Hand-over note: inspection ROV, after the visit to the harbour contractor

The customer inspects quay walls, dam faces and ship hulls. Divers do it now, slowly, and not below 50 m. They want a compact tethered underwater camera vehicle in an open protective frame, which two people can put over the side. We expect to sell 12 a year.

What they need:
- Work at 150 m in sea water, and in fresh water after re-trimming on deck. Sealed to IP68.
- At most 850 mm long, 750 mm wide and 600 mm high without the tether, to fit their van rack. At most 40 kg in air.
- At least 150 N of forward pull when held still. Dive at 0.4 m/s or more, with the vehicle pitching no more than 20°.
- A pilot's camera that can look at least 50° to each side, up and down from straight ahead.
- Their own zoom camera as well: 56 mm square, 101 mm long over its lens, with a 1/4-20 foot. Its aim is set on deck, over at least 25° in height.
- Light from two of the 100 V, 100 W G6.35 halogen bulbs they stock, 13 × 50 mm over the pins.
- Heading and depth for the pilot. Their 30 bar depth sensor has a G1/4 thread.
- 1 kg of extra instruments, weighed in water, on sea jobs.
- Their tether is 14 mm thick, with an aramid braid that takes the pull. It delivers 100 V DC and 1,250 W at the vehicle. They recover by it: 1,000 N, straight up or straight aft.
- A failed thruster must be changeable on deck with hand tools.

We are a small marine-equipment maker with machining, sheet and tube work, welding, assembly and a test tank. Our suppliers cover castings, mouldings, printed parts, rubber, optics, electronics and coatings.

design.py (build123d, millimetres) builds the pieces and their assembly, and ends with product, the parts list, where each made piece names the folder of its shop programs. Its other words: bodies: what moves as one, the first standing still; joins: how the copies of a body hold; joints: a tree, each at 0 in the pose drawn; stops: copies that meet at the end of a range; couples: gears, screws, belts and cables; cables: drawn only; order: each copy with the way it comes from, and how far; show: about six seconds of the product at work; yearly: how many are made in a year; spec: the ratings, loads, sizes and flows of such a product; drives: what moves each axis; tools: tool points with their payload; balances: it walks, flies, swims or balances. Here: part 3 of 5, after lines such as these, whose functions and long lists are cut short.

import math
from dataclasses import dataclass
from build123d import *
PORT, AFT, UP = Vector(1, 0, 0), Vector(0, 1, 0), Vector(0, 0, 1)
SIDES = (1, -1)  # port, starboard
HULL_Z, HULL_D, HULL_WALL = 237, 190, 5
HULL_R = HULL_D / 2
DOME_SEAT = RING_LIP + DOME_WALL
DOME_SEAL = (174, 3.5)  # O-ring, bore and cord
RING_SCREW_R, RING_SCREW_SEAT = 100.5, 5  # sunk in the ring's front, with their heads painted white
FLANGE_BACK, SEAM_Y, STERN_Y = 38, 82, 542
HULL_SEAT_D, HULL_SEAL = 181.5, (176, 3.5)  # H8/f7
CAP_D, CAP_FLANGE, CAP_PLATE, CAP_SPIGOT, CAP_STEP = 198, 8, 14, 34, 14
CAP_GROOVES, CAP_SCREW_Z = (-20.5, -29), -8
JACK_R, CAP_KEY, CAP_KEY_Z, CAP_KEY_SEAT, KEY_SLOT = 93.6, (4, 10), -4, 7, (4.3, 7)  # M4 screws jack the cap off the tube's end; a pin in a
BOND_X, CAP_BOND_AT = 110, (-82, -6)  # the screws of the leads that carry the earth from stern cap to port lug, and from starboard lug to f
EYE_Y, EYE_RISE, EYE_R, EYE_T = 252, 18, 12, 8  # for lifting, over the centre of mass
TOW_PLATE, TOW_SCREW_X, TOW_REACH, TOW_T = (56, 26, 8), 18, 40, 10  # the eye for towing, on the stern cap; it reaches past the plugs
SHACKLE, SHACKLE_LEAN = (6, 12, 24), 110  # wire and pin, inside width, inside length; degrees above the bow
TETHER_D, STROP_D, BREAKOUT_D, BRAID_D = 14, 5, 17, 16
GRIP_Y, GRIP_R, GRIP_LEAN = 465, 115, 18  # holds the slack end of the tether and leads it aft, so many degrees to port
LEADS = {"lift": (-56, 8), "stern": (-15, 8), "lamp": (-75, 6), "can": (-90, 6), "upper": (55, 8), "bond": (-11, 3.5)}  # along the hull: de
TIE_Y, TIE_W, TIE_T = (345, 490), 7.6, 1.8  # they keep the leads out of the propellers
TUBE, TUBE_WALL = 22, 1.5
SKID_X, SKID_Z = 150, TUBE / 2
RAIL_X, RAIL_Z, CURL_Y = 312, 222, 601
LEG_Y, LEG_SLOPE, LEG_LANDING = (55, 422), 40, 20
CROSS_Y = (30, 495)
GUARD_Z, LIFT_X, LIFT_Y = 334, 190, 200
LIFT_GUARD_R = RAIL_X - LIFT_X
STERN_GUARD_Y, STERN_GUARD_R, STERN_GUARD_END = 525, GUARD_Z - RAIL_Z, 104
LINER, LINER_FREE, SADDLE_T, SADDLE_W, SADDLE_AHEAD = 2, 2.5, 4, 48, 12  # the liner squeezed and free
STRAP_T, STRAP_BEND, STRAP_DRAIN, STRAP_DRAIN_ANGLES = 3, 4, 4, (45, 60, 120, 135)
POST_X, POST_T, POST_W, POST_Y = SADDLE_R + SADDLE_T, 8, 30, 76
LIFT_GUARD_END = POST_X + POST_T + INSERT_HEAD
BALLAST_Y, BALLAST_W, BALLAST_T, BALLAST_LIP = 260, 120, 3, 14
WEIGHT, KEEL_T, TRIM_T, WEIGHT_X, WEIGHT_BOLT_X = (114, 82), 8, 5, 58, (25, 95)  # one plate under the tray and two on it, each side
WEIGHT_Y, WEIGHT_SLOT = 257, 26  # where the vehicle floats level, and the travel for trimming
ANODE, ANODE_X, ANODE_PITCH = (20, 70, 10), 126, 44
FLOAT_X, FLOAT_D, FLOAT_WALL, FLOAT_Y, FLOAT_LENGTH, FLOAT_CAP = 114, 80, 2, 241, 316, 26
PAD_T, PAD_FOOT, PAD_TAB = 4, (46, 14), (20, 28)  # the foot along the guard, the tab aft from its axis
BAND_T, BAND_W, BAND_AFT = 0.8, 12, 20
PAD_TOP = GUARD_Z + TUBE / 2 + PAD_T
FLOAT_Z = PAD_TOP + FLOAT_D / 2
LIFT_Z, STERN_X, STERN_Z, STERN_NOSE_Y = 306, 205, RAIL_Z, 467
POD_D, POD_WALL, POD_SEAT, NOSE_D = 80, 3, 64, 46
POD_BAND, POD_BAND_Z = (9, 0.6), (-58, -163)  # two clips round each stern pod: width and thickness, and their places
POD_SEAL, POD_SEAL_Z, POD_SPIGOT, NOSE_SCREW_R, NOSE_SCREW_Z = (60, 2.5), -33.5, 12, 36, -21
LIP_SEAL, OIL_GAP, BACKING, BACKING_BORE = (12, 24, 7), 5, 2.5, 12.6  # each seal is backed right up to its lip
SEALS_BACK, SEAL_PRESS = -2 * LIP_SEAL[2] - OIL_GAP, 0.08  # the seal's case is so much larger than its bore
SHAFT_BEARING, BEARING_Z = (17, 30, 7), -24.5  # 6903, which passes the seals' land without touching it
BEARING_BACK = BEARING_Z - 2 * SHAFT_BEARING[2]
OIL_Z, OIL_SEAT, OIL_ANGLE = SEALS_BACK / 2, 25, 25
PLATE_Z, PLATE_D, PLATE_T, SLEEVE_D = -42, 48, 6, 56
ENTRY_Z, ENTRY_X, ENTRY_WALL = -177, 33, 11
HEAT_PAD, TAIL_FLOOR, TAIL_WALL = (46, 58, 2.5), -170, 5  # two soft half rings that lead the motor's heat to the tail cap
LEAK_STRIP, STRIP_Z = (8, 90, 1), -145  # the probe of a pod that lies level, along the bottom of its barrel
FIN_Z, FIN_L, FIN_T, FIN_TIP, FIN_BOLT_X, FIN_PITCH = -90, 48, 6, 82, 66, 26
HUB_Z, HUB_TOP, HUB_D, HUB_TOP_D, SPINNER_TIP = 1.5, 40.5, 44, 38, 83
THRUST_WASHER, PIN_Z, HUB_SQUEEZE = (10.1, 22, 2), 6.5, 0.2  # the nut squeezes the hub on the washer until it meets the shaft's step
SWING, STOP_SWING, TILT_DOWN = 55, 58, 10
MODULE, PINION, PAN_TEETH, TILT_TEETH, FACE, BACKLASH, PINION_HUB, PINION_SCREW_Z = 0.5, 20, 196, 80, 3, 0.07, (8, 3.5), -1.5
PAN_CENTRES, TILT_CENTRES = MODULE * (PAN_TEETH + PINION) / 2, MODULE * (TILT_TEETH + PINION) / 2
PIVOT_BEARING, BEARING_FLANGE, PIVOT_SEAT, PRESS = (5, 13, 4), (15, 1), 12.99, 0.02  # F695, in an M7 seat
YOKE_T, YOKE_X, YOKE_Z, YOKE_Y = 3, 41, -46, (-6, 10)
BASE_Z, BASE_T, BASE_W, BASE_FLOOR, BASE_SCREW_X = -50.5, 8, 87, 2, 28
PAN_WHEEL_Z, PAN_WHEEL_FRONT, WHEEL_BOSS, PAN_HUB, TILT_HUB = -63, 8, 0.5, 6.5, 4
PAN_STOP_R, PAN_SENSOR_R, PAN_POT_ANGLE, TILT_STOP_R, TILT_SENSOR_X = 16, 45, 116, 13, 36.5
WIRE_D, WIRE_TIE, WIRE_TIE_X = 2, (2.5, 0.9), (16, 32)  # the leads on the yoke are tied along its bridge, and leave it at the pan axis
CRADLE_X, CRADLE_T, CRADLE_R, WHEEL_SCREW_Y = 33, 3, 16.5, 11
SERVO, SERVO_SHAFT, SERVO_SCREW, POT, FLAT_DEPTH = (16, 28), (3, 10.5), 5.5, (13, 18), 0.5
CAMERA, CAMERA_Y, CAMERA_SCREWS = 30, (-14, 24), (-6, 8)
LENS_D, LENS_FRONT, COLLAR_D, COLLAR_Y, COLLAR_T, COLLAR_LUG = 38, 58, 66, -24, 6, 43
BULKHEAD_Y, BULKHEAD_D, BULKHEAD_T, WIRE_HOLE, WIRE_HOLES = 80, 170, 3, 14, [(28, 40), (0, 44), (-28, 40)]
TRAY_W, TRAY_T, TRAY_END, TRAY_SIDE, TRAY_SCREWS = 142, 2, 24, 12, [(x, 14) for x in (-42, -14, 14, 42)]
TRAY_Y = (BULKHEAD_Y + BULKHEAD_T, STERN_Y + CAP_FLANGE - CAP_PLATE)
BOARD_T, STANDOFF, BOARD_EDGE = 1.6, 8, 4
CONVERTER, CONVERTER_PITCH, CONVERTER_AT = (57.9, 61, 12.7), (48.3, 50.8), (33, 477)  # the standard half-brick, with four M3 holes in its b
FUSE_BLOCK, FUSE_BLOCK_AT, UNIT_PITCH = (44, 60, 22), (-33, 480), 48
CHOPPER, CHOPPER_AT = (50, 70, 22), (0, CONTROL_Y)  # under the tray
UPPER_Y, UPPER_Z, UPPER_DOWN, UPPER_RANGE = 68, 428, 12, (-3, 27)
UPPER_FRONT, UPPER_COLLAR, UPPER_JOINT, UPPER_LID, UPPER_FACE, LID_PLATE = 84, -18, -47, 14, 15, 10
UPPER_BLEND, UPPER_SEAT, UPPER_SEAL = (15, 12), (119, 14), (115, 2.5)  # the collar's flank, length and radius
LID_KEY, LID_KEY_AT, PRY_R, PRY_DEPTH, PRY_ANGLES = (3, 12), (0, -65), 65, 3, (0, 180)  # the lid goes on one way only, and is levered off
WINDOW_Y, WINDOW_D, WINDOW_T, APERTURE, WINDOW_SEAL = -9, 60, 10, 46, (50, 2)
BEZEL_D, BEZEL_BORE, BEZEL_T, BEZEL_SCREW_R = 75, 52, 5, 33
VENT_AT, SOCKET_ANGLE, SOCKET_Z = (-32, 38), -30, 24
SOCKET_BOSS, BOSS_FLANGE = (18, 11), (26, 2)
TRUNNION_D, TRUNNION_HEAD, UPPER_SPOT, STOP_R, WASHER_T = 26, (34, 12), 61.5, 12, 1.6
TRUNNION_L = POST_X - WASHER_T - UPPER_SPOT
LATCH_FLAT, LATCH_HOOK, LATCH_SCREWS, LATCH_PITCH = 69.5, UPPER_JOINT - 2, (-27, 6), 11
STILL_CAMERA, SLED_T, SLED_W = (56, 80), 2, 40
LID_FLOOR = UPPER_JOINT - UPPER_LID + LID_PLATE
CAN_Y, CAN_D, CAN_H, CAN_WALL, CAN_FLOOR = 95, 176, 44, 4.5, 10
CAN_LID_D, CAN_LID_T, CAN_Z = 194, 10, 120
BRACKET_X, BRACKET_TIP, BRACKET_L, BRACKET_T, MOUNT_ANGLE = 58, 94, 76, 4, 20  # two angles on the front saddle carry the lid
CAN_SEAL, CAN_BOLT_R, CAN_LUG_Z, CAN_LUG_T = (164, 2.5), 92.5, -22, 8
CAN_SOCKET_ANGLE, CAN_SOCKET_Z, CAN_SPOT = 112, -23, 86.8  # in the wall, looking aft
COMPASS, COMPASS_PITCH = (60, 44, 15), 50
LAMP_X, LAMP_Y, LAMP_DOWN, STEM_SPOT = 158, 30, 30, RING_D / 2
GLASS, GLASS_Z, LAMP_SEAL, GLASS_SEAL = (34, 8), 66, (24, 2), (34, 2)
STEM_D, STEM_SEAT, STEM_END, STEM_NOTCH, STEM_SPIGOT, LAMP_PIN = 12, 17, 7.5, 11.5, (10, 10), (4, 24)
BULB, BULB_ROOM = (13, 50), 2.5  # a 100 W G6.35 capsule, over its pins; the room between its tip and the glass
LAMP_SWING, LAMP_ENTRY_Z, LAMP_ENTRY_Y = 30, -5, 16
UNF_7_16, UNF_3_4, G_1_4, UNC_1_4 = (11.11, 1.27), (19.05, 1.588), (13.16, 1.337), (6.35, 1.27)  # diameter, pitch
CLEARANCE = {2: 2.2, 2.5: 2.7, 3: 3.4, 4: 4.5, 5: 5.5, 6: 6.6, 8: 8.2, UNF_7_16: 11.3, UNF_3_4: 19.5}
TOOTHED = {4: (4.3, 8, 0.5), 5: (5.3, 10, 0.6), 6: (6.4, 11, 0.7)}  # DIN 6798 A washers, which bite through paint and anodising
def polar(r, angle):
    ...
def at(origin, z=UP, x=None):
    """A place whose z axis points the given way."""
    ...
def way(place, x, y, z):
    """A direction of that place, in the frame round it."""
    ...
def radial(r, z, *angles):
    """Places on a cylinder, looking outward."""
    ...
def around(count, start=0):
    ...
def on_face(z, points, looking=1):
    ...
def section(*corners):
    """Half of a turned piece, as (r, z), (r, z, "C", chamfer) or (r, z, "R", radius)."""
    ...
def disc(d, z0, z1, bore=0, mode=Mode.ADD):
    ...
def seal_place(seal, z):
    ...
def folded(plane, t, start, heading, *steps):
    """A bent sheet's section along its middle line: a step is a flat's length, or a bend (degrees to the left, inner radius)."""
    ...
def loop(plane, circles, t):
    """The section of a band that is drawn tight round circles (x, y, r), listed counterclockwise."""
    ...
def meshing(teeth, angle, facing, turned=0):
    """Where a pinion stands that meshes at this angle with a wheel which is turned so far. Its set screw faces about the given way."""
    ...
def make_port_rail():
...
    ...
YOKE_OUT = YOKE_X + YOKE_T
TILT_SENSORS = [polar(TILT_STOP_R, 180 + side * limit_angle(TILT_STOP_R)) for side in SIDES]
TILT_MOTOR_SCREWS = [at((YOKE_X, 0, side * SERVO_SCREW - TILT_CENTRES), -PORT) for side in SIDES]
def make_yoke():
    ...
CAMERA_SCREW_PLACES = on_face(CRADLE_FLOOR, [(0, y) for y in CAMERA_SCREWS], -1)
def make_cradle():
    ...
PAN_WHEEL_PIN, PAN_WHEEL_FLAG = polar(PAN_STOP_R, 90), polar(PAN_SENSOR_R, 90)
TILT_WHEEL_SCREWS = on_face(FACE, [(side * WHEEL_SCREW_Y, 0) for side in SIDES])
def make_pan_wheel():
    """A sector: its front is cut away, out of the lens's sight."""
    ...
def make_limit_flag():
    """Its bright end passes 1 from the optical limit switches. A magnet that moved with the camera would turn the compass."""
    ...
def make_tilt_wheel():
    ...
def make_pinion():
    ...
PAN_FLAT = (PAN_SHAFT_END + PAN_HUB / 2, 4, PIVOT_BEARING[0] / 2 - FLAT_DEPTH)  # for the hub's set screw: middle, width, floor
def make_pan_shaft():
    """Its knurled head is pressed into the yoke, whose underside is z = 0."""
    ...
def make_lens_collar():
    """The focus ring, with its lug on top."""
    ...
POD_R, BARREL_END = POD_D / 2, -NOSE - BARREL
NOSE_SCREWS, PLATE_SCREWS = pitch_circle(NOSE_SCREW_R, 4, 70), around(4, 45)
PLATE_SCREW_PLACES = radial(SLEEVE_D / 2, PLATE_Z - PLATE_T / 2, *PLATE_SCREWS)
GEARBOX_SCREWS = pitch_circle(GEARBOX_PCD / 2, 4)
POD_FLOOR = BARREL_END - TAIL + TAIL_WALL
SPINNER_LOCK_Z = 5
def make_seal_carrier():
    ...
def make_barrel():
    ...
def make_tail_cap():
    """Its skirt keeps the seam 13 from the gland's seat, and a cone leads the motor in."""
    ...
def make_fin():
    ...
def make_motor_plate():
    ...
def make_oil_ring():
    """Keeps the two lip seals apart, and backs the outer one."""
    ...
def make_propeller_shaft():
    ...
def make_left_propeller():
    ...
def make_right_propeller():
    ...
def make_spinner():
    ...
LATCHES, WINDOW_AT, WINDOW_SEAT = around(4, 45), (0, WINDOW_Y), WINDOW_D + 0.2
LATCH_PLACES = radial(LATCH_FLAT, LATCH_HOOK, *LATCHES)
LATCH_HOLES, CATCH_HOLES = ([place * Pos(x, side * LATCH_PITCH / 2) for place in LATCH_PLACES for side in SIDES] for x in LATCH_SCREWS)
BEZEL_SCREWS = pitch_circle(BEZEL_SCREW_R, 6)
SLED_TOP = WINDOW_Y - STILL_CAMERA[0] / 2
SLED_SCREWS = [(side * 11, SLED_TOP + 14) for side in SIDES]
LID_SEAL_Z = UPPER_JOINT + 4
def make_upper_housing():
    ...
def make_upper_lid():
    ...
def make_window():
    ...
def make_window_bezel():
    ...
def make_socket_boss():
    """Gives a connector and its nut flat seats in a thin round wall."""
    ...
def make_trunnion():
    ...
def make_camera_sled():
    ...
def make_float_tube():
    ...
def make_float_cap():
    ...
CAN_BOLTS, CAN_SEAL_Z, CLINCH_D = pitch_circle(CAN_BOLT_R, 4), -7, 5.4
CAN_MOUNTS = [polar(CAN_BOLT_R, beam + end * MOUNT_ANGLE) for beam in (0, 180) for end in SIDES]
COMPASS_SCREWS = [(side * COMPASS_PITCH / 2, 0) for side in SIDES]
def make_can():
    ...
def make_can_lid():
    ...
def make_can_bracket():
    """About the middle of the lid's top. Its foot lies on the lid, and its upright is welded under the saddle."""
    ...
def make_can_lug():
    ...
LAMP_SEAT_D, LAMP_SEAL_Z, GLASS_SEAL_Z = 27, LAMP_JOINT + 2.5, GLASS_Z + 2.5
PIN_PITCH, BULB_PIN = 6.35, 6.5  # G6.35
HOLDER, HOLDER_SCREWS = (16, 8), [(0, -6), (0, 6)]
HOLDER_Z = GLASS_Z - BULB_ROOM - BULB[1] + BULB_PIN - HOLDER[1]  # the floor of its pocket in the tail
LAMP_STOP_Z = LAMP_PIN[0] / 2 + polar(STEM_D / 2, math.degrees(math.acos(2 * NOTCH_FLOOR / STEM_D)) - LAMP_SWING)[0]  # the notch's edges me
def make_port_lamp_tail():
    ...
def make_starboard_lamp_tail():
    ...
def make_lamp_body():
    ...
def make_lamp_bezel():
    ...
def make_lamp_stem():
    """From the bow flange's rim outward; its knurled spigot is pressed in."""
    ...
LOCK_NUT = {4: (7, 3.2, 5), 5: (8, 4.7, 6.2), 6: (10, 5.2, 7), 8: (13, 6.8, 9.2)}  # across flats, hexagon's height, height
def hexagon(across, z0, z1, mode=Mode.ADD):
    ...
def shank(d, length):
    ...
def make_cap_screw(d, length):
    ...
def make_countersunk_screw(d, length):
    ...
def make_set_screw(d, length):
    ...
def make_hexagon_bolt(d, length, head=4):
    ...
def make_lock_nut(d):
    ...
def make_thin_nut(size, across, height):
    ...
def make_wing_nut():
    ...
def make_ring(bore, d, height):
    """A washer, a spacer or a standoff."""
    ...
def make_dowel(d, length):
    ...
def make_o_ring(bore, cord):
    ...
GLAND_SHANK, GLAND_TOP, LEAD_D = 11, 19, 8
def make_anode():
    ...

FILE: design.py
def make_float_band():
    """Round a float, which lies along y on z = 0, and the tab under it; the worm is inboard, its head up."""
    r, tab = FLOAT_D / 2, PAD_TAB[0] / 2
    with BuildPart() as band:
        extrude(loop(Plane.XZ, [(0, r, r), (-tab, -PAD_T, 0), (tab, -PAD_T, 0)], BAND_T), BAND_W / 2, both=True)
        with Locations((-r - 0.2, 0, r)):
            Box(9, BAND_W + 2, 18, align=(Align.MAX, Align.CENTER, Align.CENTER))
        with BuildSketch(Plane.XY.offset(r + 9)):
            with Locations((-r - 5.2, 0)):
                RegularPolygon(3.5, 6, major_radius=False)
        extrude(amount=7)
    return band.part


def make_pod_band():
    """The worm lies on the +y side."""
    width, t = POD_BAND
    with BuildPart() as band:
        disc(POD_D + 2 * t, -width / 2, width / 2, POD_D)
        with Locations((0, POD_R + 0.2, 0)):
            Box(16, 8, width + 2, align=(Align.CENTER, Align.MIN, Align.CENTER))
        with BuildSketch(Plane.YZ.offset(8)):
            with Locations((POD_R + 4.6, 0)):
                RegularPolygon(3.5, 6, major_radius=False, rotation=30)
        extrude(amount=6)
    return band.part


def make_wire_tie():
    """Round the yoke's bridge, which lies along x, and the two leads behind it."""
    (width, t), (front, back), under = WIRE_TIE, YOKE_Y, YOKE_Z - YOKE_T
    wire = (back + 1.5 * WIRE_D, YOKE_Z - YOKE_T / 2, WIRE_D / 2)
    with BuildPart() as tie:
        extrude(loop(Plane.YZ, [(front, under, 0), (back, under, 0), wire, (back, YOKE_Z, 0), (front, YOKE_Z, 0)], t), width / 2, both=True)
        with Locations((0, wire[0] + WIRE_D / 2 + t / 2, wire[1])):
            Box(width + 2, 3.5, 4.5, align=(Align.CENTER, Align.MIN, Align.CENTER))  # ratchet head
    return tie.part


def make_lead_tie():
    """Round the hull, which lies along y, and the leads on it."""
    def lead(name, side=1):
        angle, d = LEADS[name]
        across, up = polar(HULL_R + d / 2, angle)
        return side * across, up, d / 2

    hull, below = (0, 0, HULL_R), ("stern", "lift", "lamp")
    with BuildPart() as tie:
        extrude(loop(Plane.XZ, [hull, *(lead(name, -1) for name in below), lead("can"), *(lead(name) for name in below[::-1]), hull, lead("upper")], TIE_T), TIE_W / 2, both=True)
        with Locations(Rot(0, -40, 0) * Pos(0, 0, HULL_R + TIE_T / 2)):
            Box(11, TIE_W + 5, 7, align=(Align.CENTER, Align.CENTER, Align.MIN))  # ratchet head
    return tie.part


@dataclass(frozen=True)
class Terminal:
    """A ring terminal: its hole, its palm's width and thickness, its tube, and where the tube ends."""
    hole: float
    palm: float
    t: float
    tube: float
    end: float


EARTH_RING, BOND_RING = Terminal(4.3, 8, 1.6, 4.2, 14), Terminal(5.3, 8.5, 1.7, 4.8, 15.7)  # M4 for 2.5 mm2, M5 for 4 mm2


def make_ring_terminal(kind):
    """Its wire leaves toward +x."""
    with BuildPart() as lug:
        with BuildSketch():
            with Locations((kind.palm / 3, 0)):
                SlotCenterToCenter(2 * kind.palm / 3, kind.palm)
            Circle(kind.hole / 2, mode=Mode.SUBTRACT)
        extrude(amount=kind.t)
        with Locations(at((kind.end, 0, kind.tube / 2 + 0.05), PORT)):
            Cylinder(kind.tube / 2, 7, align=(Align.CENTER, Align.CENTER, Align.MAX))
    return lug.part


LATCH_PIVOT, LATCH_BAIL, LATCH_W = (-12, 9), (-15, 6.5), (9, 16, 24)  # the widths of pivot, lever and bail


def latch_plate(start, end, screw):
    with BuildSketch(mode=Mode.PRIVATE) as plate:
        with Locations(((start + end) / 2, 0)):
            RectangleRounded(end - start, 16, 2)
        with Locations(*[(screw, side * LATCH_PITCH / 2) for side in SIDES]):
            Circle(CLEARANCE[2.5] / 2, mode=Mode.SUBTRACT)
    extrude(plate.sketch, 1)


def make_latch_base():
    """The hook line is x = 0."""
    x, z = LATCH_PIVOT
    with BuildPart() as base:
        latch_plate(LATCH_SCREWS[0] - 3, x + 4, LATCH_SCREWS[0])
        with Locations((x, 0, 0)):
            Box(5, LATCH_W[0], z + 2, align=(Align.CENTER, Align.CENTER, Align.MIN))
    return base.part


def make_latch_lever():
    """Lever and wire bail, shut past dead centre."""
    (x, z), (back, height), wire = LATCH_PIVOT, LATCH_BAIL, 2.2
    cheek, bow = LATCH_W[1] / 2 - 0.5, LATCH_W[2] / 2
    with BuildPart() as lever:
        with BuildSketch(Plane.XZ):
            Polygon((x - 9, z - 2), (x - 5, 1.6), (x + 4, 1.6), (x + 4, z + 3), (x - 9, z + 3), align=None)
        extrude(amount=LATCH_W[1] / 2, both=True)
        Box(80, LATCH_W[0], 2 * (z + 2), mode=Mode.SUBTRACT)
        with BuildSketch(Plane.XZ):  # finger tab
            Polygon((x - 8, z + 2), (x - 8, z + 3), (x - 21, z - 2), (x - 28, z - 1), (x - 28, z - 2), (x - 21, z - 3), align=None)
        extrude(amount=2.8, both=True)
        with BuildLine(Plane.XY.offset(height)) as bail:
            FilletPolyline((back, -cheek), (back, -bow), (1 + wire / 2, -bow), (1 + wire / 2, bow), (back, bow), (back, cheek), radius=2.5)
        with BuildSketch(Plane((back, -cheek, height), z_dir=AFT)):
            Circle(wire / 2)
        sweep(path=bail.line)
    return lever.part


def make_latch_catch():
    with BuildPart() as catch:
        latch_plate(0, LATCH_SCREWS[1] + 3.5, LATCH_SCREWS[1])
        extrude(folded(Plane.XZ, 1, (0.5, 0.5), 90, LATCH_BAIL[1] - 0.5, (-70, 1.1), 0.6), 3, both=True)
    return catch.part


KNOB, KNOB_STUD, KNOB_CAP = (44, 14), 22, 20


def make_knob():
    d, height = KNOB
    with BuildPart() as knob:
        revolve(section(*shank(8, KNOB_STUD), (4, 0), (8, 0), (d / 2, 3, "R", 1.5), (d / 2, height, "R", 4), (KNOB_CAP / 2, height), (KNOB_CAP / 2, height - 2),
                        (0, height - 2)), Axis.Z)
        with PolarLocations(d / 2 + 6.5, 7):
            Cylinder(8, 2 * height, mode=Mode.SUBTRACT)  # finger flutes
    return knob.part


def make_knob_cap():
    with BuildPart() as cap:
        revolve(section((0, KNOB[1] - 2), (KNOB_CAP / 2, KNOB[1] - 2), (KNOB_CAP / 2, KNOB[1] + 2, "R", 1.8), (0, KNOB[1] + 2)), Axis.Z)
    return cap.part


BULB_PINS = [(side * PIN_PITCH / 2, 0) for side in SIDES]


def make_bulb_holder():
    with BuildPart() as holder:
        revolve(section((0, 0), (HOLDER[0] / 2, 0), (HOLDER[0] / 2, HOLDER[1], "C", 0.3), (0, HOLDER[1])), Axis.Z)
        with Locations(*on_face(HOLDER[1], HOLDER_SCREWS)):
            CounterBoreHole(1.1, 2.3, 3)
        with Locations(*on_face(HOLDER[1], BULB_PINS)):
            Hole(0.5, BULB_PIN + 0.5)
    return holder.part


def make_bulb():
    r, tip = BULB[0] / 2, BULB[1] - BULB_PIN
    with BuildPart() as bulb:
        Box(BULB[0], 3.4, 15, align=(Align.CENTER, Align.CENTER, Align.MIN))  # pinch
        revolve(section((0, 13), (r, 13, "R", 4), (r, tip, "R", 5), (0, tip)), Axis.Z)
        with Locations(*BULB_PINS):
            Cylinder(0.5, BULB_PIN, align=(Align.CENTER, Align.CENTER, Align.MAX))
    return bulb.part


@dataclass(frozen=True)
class Connector:
    """A bulkhead socket, whose O-ring lies under its hexagon, and its right-angle plug."""
    thread: tuple
    shank: float
    across: float
    neck: float
    sleeve: tuple
    outlet: tuple
    height: float


SMALL = Connector(UNF_7_16, 20, 17, 5, (15.88, 1.411, 12), (18, 23), 30)  # sleeve: diameter, pitch, top; outlet: reach, height
MICRO = Connector(UNF_7_16, 20, 17, 5, (12.7, 1.27, 12), (18, 23), 30)  # for 12 V and signals: it mates with none of the others
LARGE = Connector(UNF_3_4, 21, 27, 8, (25.4, 1.814, 18), (24, 35), 47)
SOCKET_NUT, TETHER_NUT, GRIP_NUT = (UNF_7_16, 16, 4), (UNF_3_4, 27, 5), (GRIP_THREAD, 24, 4)  # thread, across flats, height


def make_socket(kind):
    d, _, top = kind.sleeve
    with BuildPart() as socket:
        revolve(section(*shank(kind.thread[0], kind.shank), (kind.thread[0] / 2, 0), (d / 2, 0), (d / 2, top, "C", 0.6), (0, top)), Axis.Z)
        hexagon(kind.across, 0, kind.neck)
    return socket.part


def make_plug(kind):
    """Its lead leaves toward +x."""
    (d, _, top), (reach, rise) = kind.sleeve, kind.outlet
    with BuildPart() as plug:
        revolve(section((d / 2, kind.neck + 0.5), (d / 2 + 2, kind.neck + 0.5), (d / 2 + 2, top + 3, "C", 0.5), (d / 2, top + 3), (d / 2, kind.height, "R", 5), (0, kind.height),
                        (0, top), (d / 2, top)), Axis.Z)
        with Locations(at((0, 0, rise), PORT)):
            Cone(0.37 * d, 0.33 * d, reach, align=(Align.CENTER, Align.CENTER, Align.MIN))
        add(make_plug_contacts(kind), mode=Mode.SUBTRACT)
    return plug.part


def make_plug_contacts(kind):
    """The contacts and their cores, as one bundle from the socket's face to the lead."""
    (d, _, top), (reach, rise) = kind.sleeve, kind.outlet
    with BuildPart() as contacts:
        disc(0.5 * d, top, rise + 0.22 * d)
        with Locations(at((0, 0, rise), PORT)):
            Cylinder(0.18 * d, reach, align=(Align.CENTER, Align.CENTER, Align.MIN))
    return contacts.part


def make_penetrator():
    with BuildPart() as gland:
        revolve(section(*shank(UNF_7_16[0], GLAND_SHANK), (UNF_7_16[0] / 2, 0), (8.5, 0), (8.5, 7), (7.5, 7), (7.5, 14), (5.5, GLAND_TOP), (0, GLAND_TOP)), Axis.Z)
        hexagon(16, 7, 13)
        disc(LEAD_D, -GLAND_SHANK, GLAND_TOP, mode=Mode.SUBTRACT)
    return gland.part


GRIP_TOP, GRIP_SHANK, BOOT_TOP = 26, 14, 96

def make_tether_grip():
    with BuildPart() as grip:
        revolve(section(*shank(GRIP_THREAD[0], GRIP_SHANK), (GRIP_THREAD[0] / 2, 0), (11.5, 0), (11.5, GRIP_TOP, "R", 4), (0, GRIP_TOP)), Axis.Z)
        for z in (0, 10):
            hexagon(24, z, z + 6)
        disc(TETHER_D, -GRIP_SHANK, GRIP_TOP, mode=Mode.SUBTRACT)
    return grip.part


def make_bend_restrictor():
    with BuildPart() as boot:
        revolve(section((TETHER_D / 2, GRIP_TOP), (11, GRIP_TOP, "C", 1), (TETHER_D / 2 + 1.2, BOOT_TOP), (TETHER_D / 2, BOOT_TOP)), Axis.Z)
    return boot.part


SHACKLE_EYE = SHACKLE[1] / 2 + SHACKLE[0] + 1  # the eyes' outer faces
SHACKLE_CROWN = SHACKLE[2] + 1.5 * SHACKLE[0]


def make_shackle():
    """About its pin, with its bow toward +x."""
    wire, width, _ = SHACKLE
    leg, crown = (width / 2 + SHACKLE_EYE) / 2, SHACKLE_CROWN - wire / 2
    with BuildPart() as shackle:
        with BuildLine(Plane.XZ) as bow:
            Line((0, leg), (crown - leg, leg))
            ThreePointArc((crown - leg, leg), (crown, 0), (crown - leg, -leg))
            Line((crown - leg, -leg), (0, -leg))
        with BuildSketch(Plane((0, 0, leg), z_dir=PORT)):
            Circle(wire / 2)
        sweep(path=bow.line)
        for side in SIDES:
            disc(2.2 * wire, side * width / 2, side * SHACKLE_EYE)
        disc(wire, -SHACKLE_EYE, 0, mode=Mode.SUBTRACT)
        disc(wire + 0.2, 0, SHACKLE_EYE, mode=Mode.SUBTRACT)
    return shackle.part


def make_shackle_pin():
    with BuildPart() as pin:
        revolve(section(*shank(SHACKLE[0], SHACKLE_EYE), (SHACKLE[0] / 2, SHACKLE_EYE), (5, SHACKLE_EYE), (5, SHACKLE_EYE + 2), (0, SHACKLE_EYE + 2)), Axis.Z)
        with BuildSketch(Plane.XZ):  # flat head, with a hole for the seizing wire
            with Locations((0, SHACKLE_EYE + 5.5)):
                Circle(5)
                Circle(1.2, mode=Mode.SUBTRACT)
        extrude(amount=1.5, both=True)
    return pin.part


ELBOW_D, ELBOW_L, ELBOW_OUTLET, ELBOW_SHANK, VENT_SHANK = 28, 36, (17, 25), 17, 12


def make_elbow_connector():
    """Its lead leaves toward +x."""
    with BuildPart() as elbow:
        revolve(section(*shank(UNF_7_16[0], ELBOW_SHANK), (UNF_7_16[0] / 2, 0), (11.5, 0), (11.5, 2), (ELBOW_D / 2, 2, "C", 0.5), (ELBOW_D / 2, ELBOW_L, "C", 1.5),
                        (0, ELBOW_L)), Axis.Z)
        with Locations(at((0, 0, ELBOW_OUTLET[1]), PORT)):
            Cylinder(6.5, ELBOW_OUTLET[0], align=(Align.CENTER, Align.CENTER, Align.MIN))
        with Locations(*radial(ELBOW_D / 2, 7, 180)):  # the screw that locks its shell
            Cylinder(2.2, 2)
            Cylinder(1, 1, align=(Align.CENTER, Align.CENTER, Align.MIN), mode=Mode.SUBTRACT)
    return elbow.part


def make_vent_plug():
    with BuildPart() as plug:
        revolve(section(*shank(UNF_7_16[0], VENT_SHANK), (UNF_7_16[0] / 2, 0), (11.5, 0), (11.5, 5, "R", 1.5), (8, 5), (8, 11, "R", 2.5), (0, 11)), Axis.Z)
    return plug.part


DEPTH_SHANK = 22


def make_depth_sensor():
    with BuildPart() as sensor:
        revolve(section((0, -DEPTH_SHANK), (5, -DEPTH_SHANK), (5, -CAP_PLATE), (G_1_4[0] / 2, -CAP_PLATE, "C", 0.8), (G_1_4[0] / 2, 0), (0, 0)), Axis.Z)
        hexagon(19, 0, 9)
        disc(4, 4, 9, mode=Mode.SUBTRACT)
    return sensor.part


# ---------------------------------------------------------------- where the pieces stand

def within(frames, places):
    """The same places in each frame."""
    return [frame * place for frame in frames for place in places]


def lifted(places, z):
    return within(places, [Pos(0, 0, z)])


def far_side(places, grip):
    """Where the nuts stand that go with these bolts."""
    return within(places, [Pos(0, 0, -grip) * FLIP])


def both(x, y, z):
    """To port and to starboard, upright, with x outboard."""
    return [at((side * x, y, z), UP, PORT * side) for side in SIDES]


def abeam(x, y, z, sense=1):
    """To port and to starboard, looking outboard or inboard, with x up."""
    return [at((side * x, y, z), PORT * side * sense, UP) for side in SIDES]


def ahead(down):
    return -AFT.rotate(Axis.X, down)


FLIP = Rot(180, 0, 0)
CHASSIS, HULL, CAN = Pos(0, 0, HULL_Z), at((0, 0, HULL_Z), AFT, -PORT), Pos(0, CAN_Y, CAN_Z)
CAP, BULKHEAD, BASE = HULL * Pos(0, 0, STERN_Y), HULL * Pos(0, 0, BULKHEAD_Y), CHASSIS * Pos(0, 0, BASE_Z)
SADDLES = [Pos(0, y, HULL_Z) for y in SADDLE_Y]
CRADLE = CHASSIS * Rot(TILT_DOWN, 0, 0)
LENS, COLLAR = (CRADLE * at((0, y, 0), -AFT, PORT) for y in (CAMERA_Y[0], COLLAR_Y))
PAN_GEARS, TILT_GEARS = CHASSIS * Pos(0, 0, PAN_WHEEL_Z), CHASSIS * at((CRADLE_X + TILT_HUB, 0, 0), PORT, AFT)
TILT_WHEEL = TILT_GEARS * Rot(0, 0, TILT_DOWN)
PINIONS = [PAN_GEARS * meshing(PAN_TEETH, angle, facing=90) for angle in (90, PAN_POT_ANGLE)] + [TILT_GEARS * meshing(TILT_TEETH, angle, 0, TILT_DOWN) for angle in (270, 90)]
GIMBAL_MOTORS, GIMBAL_POTS = ([BASE * at((*point, BASE_FLOOR - BASE_T), -UP, PORT), CHASSIS * at((YOKE_OUT, 0, z), -PORT, UP)] for point,
                              z in ((PAN_MOTOR_AT, -TILT_CENTRES), (PAN_POT_AT, TILT_CENTRES)))
PIVOTS = [BASE, BASE * Pos(0, 0, -BASE_T) * FLIP, *abeam(YOKE_OUT, 0, HULL_Z)]
PODS = [at((side * LIFT_X, LIFT_Y, LIFT_Z), UP, -PORT * side) for side in SIDES] + [at((side * STERN_X, STERN_NOSE_Y, STERN_Z), AFT, -PORT * side) for side in SIDES]
SUMPS = [at(pod.position, AFT, PORT) for pod in PODS[2:]]  # the stern pods, with y downward
PROPELLERS = [pod * Rot(0, 0, turn) for pod, turn in zip(PODS, (180, 180, 0, 0))]
FIN_BOLTS = [at((side * (LIFT_X - FIN_BOLT_X), LIFT_Y - FIN_T / 2, LIFT_Z + FIN_Z + end * FIN_PITCH / 2), -AFT) for side in SIDES for end in SIDES]
FIN_BOLTS += [Pos(side * (STERN_X - FIN_BOLT_X), STERN_NOSE_Y + FIN_Z + end * FIN_PITCH / 2, STERN_Z + 1.5 * FIN_T) for side in SIDES for end in SIDES]
UPPER = at((0, UPPER_Y, UPPER_Z), ahead(UPPER_DOWN), PORT)
WINDOW, TRUNNIONS = UPPER * Pos(*WINDOW_AT, UPPER_FRONT), abeam(UPPER_SPOT, UPPER_Y, UPPER_Z)
CLAMPS = abeam(POST_X + POST_T + WASHER_T, UPPER_Y, UPPER_Z)
LAMPS = [at((side * LAMP_X, LAMP_Y, HULL_Z), ahead(LAMP_DOWN), -PORT * side) for side in SIDES]
FLOATS = [at((side * FLOAT_X, FLOAT_Y, FLOAT_Z), AFT) for side in SIDES]
PAD_ARMS = (LIFT_Y + LIFT_GUARD_R, STERN_GUARD_Y)
BALLAST = Pos(0, BALLAST_Y, TUBE)
TRIM_TOP, LOCK_WASHER = BALLAST_T + 2 * TRIM_T, (6.1, 11.8, 1.6)  # DIN 127 B
BOARDS = within([CHASSIS], SLOTS)
BOSSES = [UPPER * radial(UPPER_SPOT, SOCKET_Z, SOCKET_ANGLE)[0], CAN * radial(CAN_SPOT, CAN_SOCKET_Z, CAN_SOCKET_ANGLE)[0]]
ELBOW, CAN_PORT = lifted(BOSSES, BOSS_FLANGE[1])
SOCKETS = [CAP * Pos(*point, CAP_FLANGE) * Rot(0, 0, angle) for point, angle in CAP_SOCKETS] + [CAN_PORT * Rot(0, 0, 270)]
TETHER_SOCKET = CAP * Pos(*TETHER_PORT, CAP_FLANGE) * Rot(0, 0, math.degrees(math.atan2(TETHER_AT[1] - TETHER_PORT[1], TETHER_AT[0])))
EARTH_WASHERS = [CAP * Pos(*point, CAP_FLANGE - CAP_PLATE) * Rot(0, 0, angle) * FLIP for point, angle in EARTH_POINTS]
BOND_SCREW = SADDLES[1] * SADDLE_POST_SCREWS[3]  # the rear saddle's spare hole to starboard
LUG_BONDS = [at((side * BOND_X, STERN_NOSE_Y + FIN_Z, STERN_Z + 1.5 * FIN_T), UP, AFT) for side in SIDES]
BOND_WASHERS = [*LUG_BONDS, at(BOND_SCREW.position - PORT * SADDLE_T, -PORT, -AFT), CAP * Pos(*CAP_BOND_AT, CAP_FLANGE) * Rot(0, 0, 180)]
EARTHS, BONDS, FIN_WASHERS = lifted(EARTH_WASHERS, TOOTHED[4][2]), lifted(BOND_WASHERS, TOOTHED[5][2]), FIN_BOLTS + far_side(FIN_BOLTS, 2 * FIN_T)
GRIP_LUG = HULL * Pos(0, 0, GRIP_Y) * Rot(0, 0, GRIP_LEAN)
GRIP = GRIP_LUG * Pos(0, GRIP_R, EYE_T)
TOW = CAP * Pos(0, TOW_Y, CAP_FLANGE)
TOW_EYE = at(TOW.position + AFT * TOW_PLATE[2], PORT, -UP)
BOW = at(TOW_EYE.position + AFT * TOW_REACH, PORT, ahead(-SHACKLE_LEAN))
UNIT_SHAFTS = [at(unit.position, way(unit, 0, 0, 1), way(pinion, 1, 0, 0))
               for unit, pinion in zip((GIMBAL_MOTORS[0], GIMBAL_POTS[0], GIMBAL_MOTORS[1], GIMBAL_POTS[1]), PINIONS)]
STRAP_BOLTS = within(SADDLES, on_face(STRAP_EAR, EAR_BOLTS))
ANODE_SCREWS = within([BALLAST], on_face(BALLAST_T + ANODE[2], ANODE_BOLTS))
ANODE_WASHERS = far_side(ANODE_SCREWS, ANODE[2] + BALLAST_T) + within([CAP], on_face(CAP_FLANGE, HULL_ANODE_SCREWS))
HULL_ANODE_Z = CAP_FLANGE + TOOTHED[4][2]
PROBE, DESICCANT = (20, 10, 4), (40, 14, 12)

PLACES = {
    "Port rail": [Pos()], "Starboard rail": [Pos()],
    "Leg": [place for y in LEG_Y for place in both(SKID_X, y, SKID_Z)],
    "Lift guard": both(LIFT_X, LIFT_Y, GUARD_Z),
    "Stern guard": [at((side * (RAIL_X - STERN_GUARD_R), STERN_GUARD_Y, RAIL_Z), -AFT, PORT * side) for side in SIDES],
    "Cross tube": [at((-SKID_X, y, SKID_Z), PORT, -UP) for y in CROSS_Y],
    "Guard post": both(RAIL_X, LIFT_Y, RAIL_Z), "Stern post": both(SKID_X, STERN_GUARD_Y, SKID_Z),
    "Tube cap": abeam(LIFT_GUARD_END, PAD_ARMS[0], GUARD_Z, -1) + [place for end in SIDES for place in abeam(STERN_GUARD_END, STERN_GUARD_Y, RAIL_Z + end * STERN_GUARD_R, -1)],
    "Tube insert": abeam(LIFT_GUARD_END, LIFT_Y - LIFT_GUARD_R, GUARD_Z, -1),
    "Saddle": SADDLES, "Saddle liner": SADDLES, "Hull strap": SADDLES,
    "Strap liner": within(SADDLES, [Rot(0, 180, 0)]),
    "Strap bolt": STRAP_BOLTS, "Strap nut": far_side(STRAP_BOLTS, STRAP_T + SADDLE_T),
    "Camera post": [at((x, UPPER_Y, UPPER_Z), PORT, AFT) for x in (POST_X, -POST_X - POST_T)],
    "Saddle screw": within(SADDLES[:1], SADDLE_POST_SCREWS),
    "Post screw": abeam(POST_X, LIFT_Y - LIFT_GUARD_R, GUARD_Z, -1), "Frame plug": abeam(POST_X + POST_T + 10, LIFT_Y - LIFT_GUARD_R, GUARD_Z, -1),
    "Float pad": [at((side * FLOAT_X, y, PAD_TOP - PAD_T / 2), UP * side, PORT * side) for side in SIDES for y in PAD_ARMS],
    "Ballast tray": [BALLAST], "Keel weight": both(WEIGHT_X, WEIGHT_Y, TUBE - KEEL_T),
    "Trim weight": [place for k in (0, 1) for place in both(WEIGHT_X, WEIGHT_Y, TUBE + BALLAST_T + k * TRIM_T)],
    "Trim bolt": within([BALLAST], on_face(-KEEL_T, WEIGHT_BOLTS[0], -1)), "Trim washer": within([BALLAST], on_face(TRIM_TOP, WEIGHT_BOLTS[0])),
    "Wing nut": within([BALLAST], on_face(TRIM_TOP + LOCK_WASHER[2], WEIGHT_BOLTS[0])),
    "Keel bolt": within([BALLAST], on_face(-KEEL_T, WEIGHT_BOLTS[1], -1)), "Keel nut": within([BALLAST], on_face(BALLAST_T, WEIGHT_BOLTS[1])),
    "Anode": both(ANODE_X, BALLAST_Y, TUBE + BALLAST_T) + [CAP * Pos(0, HULL_ANODE_Y, HULL_ANODE_Z) * Rot(0, 0, 90)],
    "Anode screw": ANODE_SCREWS, "Anode washer": ANODE_WASHERS, "Anode nut": lifted(ANODE_WASHERS[:4], TOOTHED[4][2]),
    "Hull anode screw": within([CAP], on_face(HULL_ANODE_Z + ANODE[2], HULL_ANODE_SCREWS)),

    "Hull tube": lifted([HULL], SEAM_Y), "Bow flange": [HULL], "Dome": [HULL], "Dome ring": [HULL], "Stern cap": [CAP],
    "Dome seal": lifted([HULL], DOME_SEAT + 0.4 * DOME_SEAL[1]), "Ring screw": within([HULL], on_face(RING_SCREW_SEAT, RING_SCREWS, -1)),
    "Hull seal": [CAP * seal_place(HULL_SEAL, z) for z in CAP_GROOVES], "Cap screw": within([CAP], radial(HULL_R, CAP_SCREW_Z, *CAP_SCREWS)),
    "Cap key": within([CAP], radial(CAP_PILOT_R - CAP_KEY_SEAT, CAP_KEY_Z, 90)),
    "Lift lug": [at((0, LIFT_Y + FIN_T, HULL_Z), -AFT * side, PORT * side) for side in SIDES],
    "Stern lug": both(0, STERN_NOSE_Y + FIN_Z, STERN_Z + FIN_T),
    "Tether eye": [at((0, EYE_Y, HULL_Z + HULL_R), PORT, AFT)], "Shackle": [BOW], "Shackle pin": [BOW],
    "Tow plate": [TOW], "Tow eye": [TOW_EYE], "Tow screw": within([TOW], on_face(TOW_PLATE[2], TOW_SCREWS)),
    "Grip lug": [GRIP_LUG], "Tether grip": [GRIP], "Bend restrictor": [GRIP], "Grip nut": far_side([GRIP], EYE_T), "Lead tie": [Pos(0, y, HULL_Z) for y in TIE_Y],
    "Socket nut": far_side(SOCKETS[:8], CAP_PLATE) + far_side([CAN_PORT, ELBOW], SOCKET_BOSS[1]), "Tether nut": far_side([TETHER_SOCKET], CAP_PLATE),
    "Earth washer": EARTH_WASHERS, "Earth terminal": EARTHS, "Earth screw": lifted(EARTHS, EARTH_RING.t),
    "Bond washer": BOND_WASHERS, "Bond terminal": BONDS, "Bond bolt": lifted(BONDS[:2], BOND_RING.t), "Bond screw": [BOND_SCREW],
    "Bond nut": far_side(LUG_BONDS, FIN_T) + lifted(BONDS[2:3], BOND_RING.t), "Cap bond screw": lifted(BONDS[3:], BOND_RING.t),
    **{name: SOCKETS[:6] for name in ("Socket", "Plug", "Plug contacts")}, **{name: SOCKETS[6:] for name in ("Signal socket", "Signal plug", "Signal contacts")},
    **{name: [TETHER_SOCKET] for name in ("Tether socket", "Tether plug", "Tether contacts")},
    "Depth sensor": [CAP * Pos(*DEPTH_PORT, CAP_FLANGE)], "Vent plug": [CAP * Pos(*VENT_PORT, CAP_FLANGE), UPPER * Pos(*VENT_AT, UPPER_FRONT)],

    "Tray": [CHASSIS], "Bulkhead": [BULKHEAD], "Grommet": within([BULKHEAD], on_face(0, WIRE_HOLES)),
    **{name: [CHASSIS * at((x, y + sense * TRAY_T, z), AFT * sense) for x, z in TRAY_SCREWS] for name, y, sense in zip(("Bulkhead screw", "Tray screw"), TRAY_Y, SIDES)},
    **{name: within([BULKHEAD], on_face(BULKHEAD_T, RODS)) for name in ("Chassis rod", "Chassis guide")}, "Rod screw": within([BULKHEAD], on_face(0, RODS, -1)),
    "Standoff": within([CHASSIS], on_face(-TRAY_T, STANDOFFS)), "Board screw": within([CHASSIS], on_face(STANDOFF + BOARD_T, STANDOFFS)),
    "Driver board": BOARDS[:5], "Video driver": BOARDS[5:], "Control board": [CHASSIS * CONTROL_SLOT],
    "Converter": [CHASSIS * Pos(*CONVERTER_AT)], "Fuse block": [CHASSIS * Pos(*FUSE_BLOCK_AT)], "Brake chopper": [CHASSIS * Pos(*CHOPPER_AT, -TRAY_T) * FLIP],
    "Unit screw": within([CHASSIS], on_face(-TRAY_T, UNIT_SCREWS, -1) + on_face(0, CHOPPER_SCREWS)),
    "Desiccant": within([BULKHEAD], on_face(0, [(0, 68)], -1)),
    "Leak probe": [BULKHEAD * Pos(0, -78, BULKHEAD_T), UPPER * Pos(0, -45, LID_FLOOR), CAN * Pos(0, -50, CAN_FLOOR - CAN_H), *lifted(PODS[:2], POD_FLOOR)],
    "Leak strip": lifted(SUMPS, STRIP_Z),

    "Pan base": [BASE], "Base screw": within([BULKHEAD], on_face(BULKHEAD_T, BASE_SCREWS)), "Yoke": [CHASSIS], "Cradle": [CRADLE],
    "Pan shaft": lifted([CHASSIS], YOKE_Z - YOKE_T), "Pan wheel": [PAN_GEARS], "Tilt wheel": [TILT_WHEEL],
    "Pivot bearing outer": PIVOTS, "Pivot bearing inner": lifted(PIVOTS, BEARING_FLANGE[1] - PIVOT_BEARING[2]), "Pivot spacer": lifted([BASE], -5),
    "Pivot screw": lifted(PIVOTS[2:], BEARING_FLANGE[1]),
    "Gimbal motor": GIMBAL_MOTORS, "Gimbal motor shaft": UNIT_SHAFTS[::2], "Potentiometer": GIMBAL_POTS, "Potentiometer shaft": UNIT_SHAFTS[1::2],
    "Pinion": PINIONS, "Pinion screw": within(PINIONS, radial(SERVO_SHAFT[0] / 2 - FLAT_DEPTH + 3, PINION_SCREW_Z, 0)),
    "Gimbal screw": within([BASE], PAN_MOTOR_SCREWS) + within([CHASSIS], TILT_MOTOR_SCREWS), "Wheel screw": within([TILT_WHEEL], TILT_WHEEL_SCREWS),
    "Hub screw": within([PAN_GEARS], radial(PAN_FLAT[2] + 4, -PAN_HUB / 2, 270)),
    "Pan stop": [PAN_GEARS * Pos(*PAN_WHEEL_PIN)], "Tilt stop": [CRADLE * at((CRADLE_T - CRADLE_X, TILT_STOP_R, 0), -PORT)],
    "Limit flag": [PAN_GEARS * Pos(*PAN_WHEEL_FLAG), CRADLE * at((FLAG_SEAT - CRADLE_X, -TILT_STOP_R, 0), -PORT)],
    "Wire tie": [CHASSIS * Pos(side * x, 0, 0) for side in SIDES for x in WIRE_TIE_X],
    "Limit switch": within([BASE], on_face(-BASE_T, PAN_SENSORS)) + [CHASSIS * at((-TILT_SENSOR_X, y, z), -PORT) for y, z in TILT_SENSORS],
    "Main camera": [LENS], "Camera screw": within([CRADLE], CAMERA_SCREW_PLACES), "Lens barrel": [LENS], "Lens front": [LENS],
    "Lens collar": [COLLAR], "Collar screw": within([COLLAR], radial(LENS_D / 2 + 10, COLLAR_T / 2, 270)),

    **{name: PODS for name in ("Barrel", "Tail cap", "Seal carrier", "Propeller shaft", "Thruster motor", "Thruster rotor", "Thruster gearbox", "Gearbox output", "Drive key", "Motor plug")},
    "Fin": within(PODS, [Pos(0, 0, FIN_Z) * Rot(90, 0, 0)]), "Fin washer": FIN_WASHERS,
    "Fin bolt": lifted(FIN_BOLTS, TOOTHED[6][2]), "Fin nut": far_side(FIN_BOLTS, 2 * FIN_T + TOOTHED[6][2]),
    "Heat pad": within(PODS, [Pos(0, 0, TAIL_FLOOR) * Rot(0, 0, angle) for angle in around(2)]), "Pod seal": within(PODS, [seal_place(POD_SEAL, POD_SEAL_Z)]),
    "Nose washer": within(PODS, on_face(NOSE_SCREW_Z, NOSE_SCREWS)), "Nose screw": within(PODS, on_face(NOSE_SCREW_Z + TOOTHED[4][2], NOSE_SCREWS)),
    "Pod band": within(SUMPS, [Pos(0, 0, z) for z in POD_BAND_Z]),
    "Lip seal": within(PODS, [Pos(0, 0, SEALS_BACK), Pos(0, 0, -LIP_SEAL[2])]),
    "Oil ring": lifted(PODS, OIL_Z - OIL_GAP / 2), "Oil screw": within(PODS, radial(OIL_SEAT, OIL_Z, OIL_ANGLE)),
    **{name: within(PODS, [Pos(0, 0, BEARING_BACK + k * SHAFT_BEARING[2]) for k in (0, 1)]) for name in ("Shaft bearing inner", "Shaft bearing outer")},
    "Shaft circlip": lifted(PODS, BEARING_Z), "Bore circlip": within(PODS, [Pos(0, 0, BEARING_BACK) * FLIP]),
    "Motor plate": lifted(PODS, PLATE_Z), "Gearbox screw": within(PODS, on_face(PLATE_Z, GEARBOX_SCREWS)), "Plate screw": within(PODS, PLATE_SCREW_PLACES),
    "Thrust washer": lifted(PODS, HUB_Z), "Drive pin": within(PODS, radial(-12, PIN_Z, 90)),
    "Left propeller": PROPELLERS[::2], "Right propeller": PROPELLERS[1::2],
    "Propeller washer": lifted(PODS, HUB_TOP), "Propeller nut": lifted(PODS, HUB_TOP + WASHER_T), "Spinner": lifted(PODS, HUB_TOP),
    "Spinner screw": within(PODS, radial(LOCK_NUT[8][0] / 2 + 10, HUB_TOP + SPINNER_LOCK_Z, 90)),
    "Penetrator": within(PODS, radial(ENTRY_X, ENTRY_Z, 0)) + [lamp * radial(LAMP_ENTRY_Y, LAMP_ENTRY_Z, 90 * side)[0] for lamp, side in zip(LAMPS, SIDES)],

    "Upper housing": [UPPER], "Upper lid": [UPPER], "Camera sled": [UPPER], "Trunnion": TRUNNIONS,
    "Window": lifted([WINDOW], -WINDOW_T), "Window seal": lifted([WINDOW], -WINDOW_T - 0.4 * WINDOW_SEAL[1]), "Window bezel": [WINDOW],
    "Bezel screw": within([WINDOW], on_face(BEZEL_T, BEZEL_SCREWS)), "Lid seal": [UPPER * seal_place(UPPER_SEAL, LID_SEAL_Z)],
    "Sled screw": within([UPPER], on_face(LID_FLOOR + SLED_T, SLED_SCREWS)), "Second camera": [UPPER * Pos(*WINDOW_AT)],
    "Tripod screw": [UPPER * at((0, SLED_TOP - SLED_T, 0), -AFT)],
    "Socket boss": BOSSES, "Elbow connector": [ELBOW], "Lid key": [UPPER * Pos(*LID_KEY_AT, UPPER_JOINT - LID_KEY[1] / 2)],
    **{name: within([UPPER], LATCH_PLACES) for name in ("Latch base", "Latch lever", "Latch catch")},
    "Latch screw": lifted(within([UPPER], CATCH_HOLES + LATCH_HOLES), 1),
    "Swing stop": within(TRUNNIONS, [Pos(STOP_R, 0, TRUNNION_L + WASHER_T + POST_T - 0.5)]),
    "Friction washer": lifted(TRUNNIONS, TRUNNION_L) + lifted(CLAMPS, -WASHER_T),
    "Knob": CLAMPS[:1], "Knob cap": CLAMPS[:1], "Clamp screw": CLAMPS[1:],

    "Float tube": FLOATS, "Float cap": within(FLOATS, [FLIP, Pos(0, 0, FLOAT_LENGTH)]),
    "Float band": [both(FLOAT_X, y + BAND_AFT, PAD_TOP)[k] for k in (0, 1) for y in PAD_ARMS],
    "Can": [CAN], "Can lid": [CAN], "Can seal": [CAN * seal_place(CAN_SEAL, CAN_SEAL_Z)],
    "Can lug": [CAN * Pos(0, 0, CAN_LUG_Z) * Rot(0, 0, angle) for angle in around(4)], "Can screw": within([CAN], on_face(CAN_LUG_Z, CAN_BOLTS, -1)),
    "Can bracket": both(0, CAN_Y, CAN_Z + CAN_LID_T), "Mount nut": within([CAN], on_face(CAN_LID_T + BRACKET_T, CAN_MOUNTS)), "Mount screw": within([CAN], on_face(0, CAN_MOUNTS, -1)),
    "Compass": [CAN * FLIP], "Compass screw": within([CAN], on_face(-COMPASS[2], COMPASS_SCREWS, -1)),

    "Lamp stem": [at((side * STEM_SPOT, LAMP_Y, HULL_Z), PORT * side, ahead(LAMP_DOWN)) for side in SIDES],
    "Port lamp tail": LAMPS[:1], "Starboard lamp tail": LAMPS[1:], "Lamp body": LAMPS, "Lamp bezel": LAMPS,
    "Lamp seal": within(LAMPS, [seal_place(LAMP_SEAL, LAMP_SEAL_Z)]), "Glass seal": within(LAMPS, [seal_place(GLASS_SEAL, GLASS_SEAL_Z)]), "Lamp glass": lifted(LAMPS, GLASS_Z),
    "Bulb holder": lifted(LAMPS, HOLDER_Z), "Holder screw": within(LAMPS, on_face(HOLDER_Z + HOLDER[1] - 3, HOLDER_SCREWS)), "Bulb": lifted(LAMPS, HOLDER_Z + HOLDER[1]),
    "Lamp screw": within(LAMPS, on_face(-STEM_D / 2 - 10, [(STEM_NOTCH, 0)], -1)),
    "Lamp stop": [lamp * at((STEM_NOTCH, -side * LAMP_PIN[1] / 2, LAMP_STOP_Z), AFT * side) for lamp, side in zip(LAMPS, SIDES)],
}

if __name__ == "__main__":
    assembly = Compound(children=[
        *[place * make_port_rail() for place in PLACES["Port rail"]],  # Port rail
        *[place * make_starboard_rail() for place in PLACES["Starboard rail"]],  # Starboard rail
        *[place * make_leg() for place in PLACES["Leg"]],  # Leg
        *[place * make_lift_guard() for place in PLACES["Lift guard"]],  # Lift guard
        *[place * make_stern_guard() for place in PLACES["Stern guard"]],  # Stern guard
        *[place * make_cross_tube() for place in PLACES["Cross tube"]],  # Cross tube
        *[place * make_guard_post() for place in PLACES["Guard post"]],  # Guard post
        *[place * make_stern_post() for place in PLACES["Stern post"]],  # Stern post
        *[place * make_tube_cap() for place in PLACES["Tube cap"]],  # Tube cap
        *[place * make_tube_insert() for place in PLACES["Tube insert"]],  # Tube insert
        *[place * make_saddle() for place in PLACES["Saddle"]],  # Saddle
        *[place * make_saddle_liner() for place in PLACES["Saddle liner"]],  # Saddle liner
        *[place * make_hull_strap() for place in PLACES["Hull strap"]],  # Hull strap

        *[place * make_strap_liner() for place in PLACES["Strap liner"]],  # Strap liner
        *[place * make_camera_post() for place in PLACES["Camera post"]],  # Camera post
        *[place * make_float_pad() for place in PLACES["Float pad"]],  # Float pad
        *[place * make_ballast_tray() for place in PLACES["Ballast tray"]],  # Ballast tray
        *[place * make_keel_weight() for place in PLACES["Keel weight"]],  # Keel weight
        *[place * make_trim_weight() for place in PLACES["Trim weight"]],  # Trim weight
        *[place * make_hull_tube() for place in PLACES["Hull tube"]],  # Hull tube
        *[place * make_bow_flange() for place in PLACES["Bow flange"]],  # Bow flange
        *[place * make_dome() for place in PLACES["Dome"]],  # Dome
        *[place * make_dome_ring() for place in PLACES["Dome ring"]],  # Dome ring
        *[place * make_stern_cap() for place in PLACES["Stern cap"]],  # Stern cap
        *[place * make_lift_lug() for place in PLACES["Lift lug"]],  # Lift lug
        *[place * make_stern_lug() for place in PLACES["Stern lug"]],  # Stern lug
        *[place * make_tether_eye() for place in PLACES["Tether eye"]],  # Tether eye
        *[place * make_grip_lug() for place in PLACES["Grip lug"]],  # Grip lug
        *[place * make_tow_plate() for place in PLACES["Tow plate"]],  # Tow plate
        *[place * make_tow_eye() for place in PLACES["Tow eye"]],  # Tow eye
        *[place * make_tray() for place in PLACES["Tray"]],  # Tray
        *[place * make_bulkhead() for place in PLACES["Bulkhead"]],  # Bulkhead
        *[place * make_chassis_rod() for place in PLACES["Chassis rod"]],  # Chassis rod
        *[place * make_chassis_guide() for place in PLACES["Chassis guide"]],  # Chassis guide
        *[place * make_driver_board() for place in PLACES["Driver board"]],  # Driver board
        *[place * make_control_board() for place in PLACES["Control board"]],  # Control board
        *[place * make_pan_base() for place in PLACES["Pan base"]],  # Pan base
        *[place * make_yoke() for place in PLACES["Yoke"]],  # Yoke
        *[place * make_cradle() for place in PLACES["Cradle"]],  # Cradle
        *[place * make_pan_shaft() for place in PLACES["Pan shaft"]],  # Pan shaft
        *[place * make_pan_wheel() for place in PLACES["Pan wheel"]],  # Pan wheel
        *[place * make_tilt_wheel() for place in PLACES["Tilt wheel"]],  # Tilt wheel
        *[place * make_pinion() for place in PLACES["Pinion"]],  # Pinion
        *[place * make_lens_collar() for place in PLACES["Lens collar"]],  # Lens collar
        *[place * make_limit_flag() for place in PLACES["Limit flag"]],  # Limit flag
        *[place * make_barrel() for place in PLACES["Barrel"]],  # Barrel
        *[place * make_tail_cap() for place in PLACES["Tail cap"]],  # Tail cap
        *[place * make_fin() for place in PLACES["Fin"]],  # Fin
        *[place * make_seal_carrier() for place in PLACES["Seal carrier"]],  # Seal carrier
        *[place * make_motor_plate() for place in PLACES["Motor plate"]],  # Motor plate
        *[place * make_oil_ring() for place in PLACES["Oil ring"]],  # Oil ring
        *[place * make_propeller_shaft() for place in PLACES["Propeller shaft"]],  # Propeller shaft
        *[place * make_left_propeller() for place in PLACES["Left propeller"]],  # Left propeller
        *[place * make_right_propeller() for place in PLACES["Right propeller"]],  # Right propeller
        *[place * make_spinner() for place in PLACES["Spinner"]],  # Spinner
        *[place * make_upper_housing() for place in PLACES["Upper housing"]],  # Upper housing
        *[place * make_upper_lid() for place in PLACES["Upper lid"]],  # Upper lid
        *[place * make_trunnion() for place in PLACES["Trunnion"]],  # Trunnion
        *[place * make_socket_boss() for place in PLACES["Socket boss"]],  # Socket boss
        *[place * make_window() for place in PLACES["Window"]],  # Window
        *[place * make_window_bezel() for place in PLACES["Window bezel"]],  # Window bezel
        *[place * make_camera_sled() for place in PLACES["Camera sled"]],  # Camera sled
        *[place * make_float_tube() for place in PLACES["Float tube"]],  # Float tube
        *[place * make_float_cap() for place in PLACES["Float cap"]],  # Float cap
        *[place * make_can() for place in PLACES["Can"]],  # Can
        *[place * make_can_lid() for place in PLACES["Can lid"]],  # Can lid
        *[place * make_can_lug() for place in PLACES["Can lug"]],  # Can lug
        *[place * make_can_bracket() for place in PLACES["Can bracket"]],  # Can bracket
        *[place * make_lamp_stem() for place in PLACES["Lamp stem"]],  # Lamp stem
        *[place * make_port_lamp_tail() for place in PLACES["Port lamp tail"]],  # Port lamp tail
        *[place * make_starboard_lamp_tail() for place in PLACES["Starboard lamp tail"]],  # Starboard lamp tail
        *[place * make_lamp_body() for place in PLACES["Lamp body"]],  # Lamp body
        *[place * make_lamp_bezel() for place in PLACES["Lamp bezel"]],  # Lamp bezel
        *[place * make_cap_screw(5, 16) for place in PLACES["Strap bolt"]],  # Strap bolt
        *[place * make_lock_nut(5) for place in PLACES["Strap nut"]],  # Strap nut
        *[place * make_countersunk_screw(5, 12) for place in PLACES["Saddle screw"]],  # Saddle screw
        *[place * make_countersunk_screw(6, 16) for place in PLACES["Post screw"]],  # Post screw
        *[place * make_set_screw(6, 6) for place in PLACES["Frame plug"]],  # Frame plug
        *[place * make_hexagon_bolt(6, 20) for place in PLACES["Keel bolt"]],  # Keel bolt
        *[place * make_lock_nut(6) for place in PLACES["Keel nut"]],  # Keel nut
        *[place * make_hexagon_bolt(6, 35) for place in PLACES["Trim bolt"]],  # Trim bolt
        *[place * make_ring(*LOCK_WASHER) for place in PLACES["Trim washer"]],  # Trim washer
        *[place * make_wing_nut() for place in PLACES["Wing nut"]],  # Wing nut
        *[place * make_anode() for place in PLACES["Anode"]],  # Anode
        *[place * make_cap_screw(4, 20) for place in PLACES["Anode screw"]],  # Anode screw
        *[place * make_ring(*TOOTHED[4]) for place in PLACES["Anode washer"]],  # Anode washer
        *[place * make_lock_nut(4) for place in PLACES["Anode nut"]],  # Anode nut
        *[place * make_cap_screw(4, 16) for place in PLACES["Hull anode screw"]],  # Hull anode screw
        *[place * make_o_ring(*DOME_SEAL) for place in PLACES["Dome seal"]],  # Dome seal
        *[place * make_cap_screw(4, 25) for place in PLACES["Ring screw"]],  # Ring screw
        *[place * make_o_ring(*HULL_SEAL) for place in PLACES["Hull seal"]],  # Hull seal
        *[place * make_countersunk_screw(5, 12) for place in PLACES["Cap screw"]],  # Cap screw
        *[place * make_dowel(*CAP_KEY) for place in PLACES["Cap key"]],  # Cap key
        *[place * make_cap_screw(5, 16) for place in PLACES["Tow screw"]],  # Tow screw
        *[place * make_shackle() for place in PLACES["Shackle"]],  # Shackle
        *[place * make_shackle_pin() for place in PLACES["Shackle pin"]],  # Shackle pin
        *[place * make_tether_grip() for place in PLACES["Tether grip"]],  # Tether grip
        *[place * make_bend_restrictor() for place in PLACES["Bend restrictor"]],  # Bend restrictor
        *[place * make_thin_nut(*GRIP_NUT) for place in PLACES["Grip nut"]],  # Grip nut
        *[place * make_lead_tie() for place in PLACES["Lead tie"]],  # Lead tie
        *[place * make_socket(SMALL) for place in PLACES["Socket"]],  # Socket
        *[place * make_plug(SMALL) for place in PLACES["Plug"]],  # Plug
        *[place * make_plug_contacts(SMALL) for place in PLACES["Plug contacts"]],  # Plug contacts
        *[place * make_socket(MICRO) for place in PLACES["Signal socket"]],  # Signal socket
        *[place * make_plug(MICRO) for place in PLACES["Signal plug"]],  # Signal plug
        *[place * make_plug_contacts(MICRO) for place in PLACES["Signal contacts"]],  # Signal contacts
        *[place * make_socket(LARGE) for place in PLACES["Tether socket"]],  # Tether socket
        *[place * make_plug(LARGE) for place in PLACES["Tether plug"]],  # Tether plug
        *[place * make_plug_contacts(LARGE) for place in PLACES["Tether contacts"]],  # Tether contacts
        *[place * make_thin_nut(*SOCKET_NUT) for place in PLACES["Socket nut"]],  # Socket nut
        *[place * make_thin_nut(*TETHER_NUT) for place in PLACES["Tether nut"]],  # Tether nut
        *[place * make_ring_terminal(BOND_RING) for place in PLACES["Bond terminal"]],  # Bond terminal
        *[place * make_ring(*TOOTHED[5]) for place in PLACES["Bond washer"]],  # Bond washer
        *[place * make_cap_screw(5, 16) for place in PLACES["Bond bolt"]],  # Bond bolt
        *[place * make_countersunk_screw(5, 16) for place in PLACES["Bond screw"]],  # Bond screw
        *[place * make_cap_screw(5, 10) for place in PLACES["Cap bond screw"]],  # Cap bond screw
        *[place * make_lock_nut(5) for place in PLACES["Bond nut"]],  # Bond nut
        *[place * make_ring_terminal(EARTH_RING) for place in PLACES["Earth terminal"]],  # Earth terminal
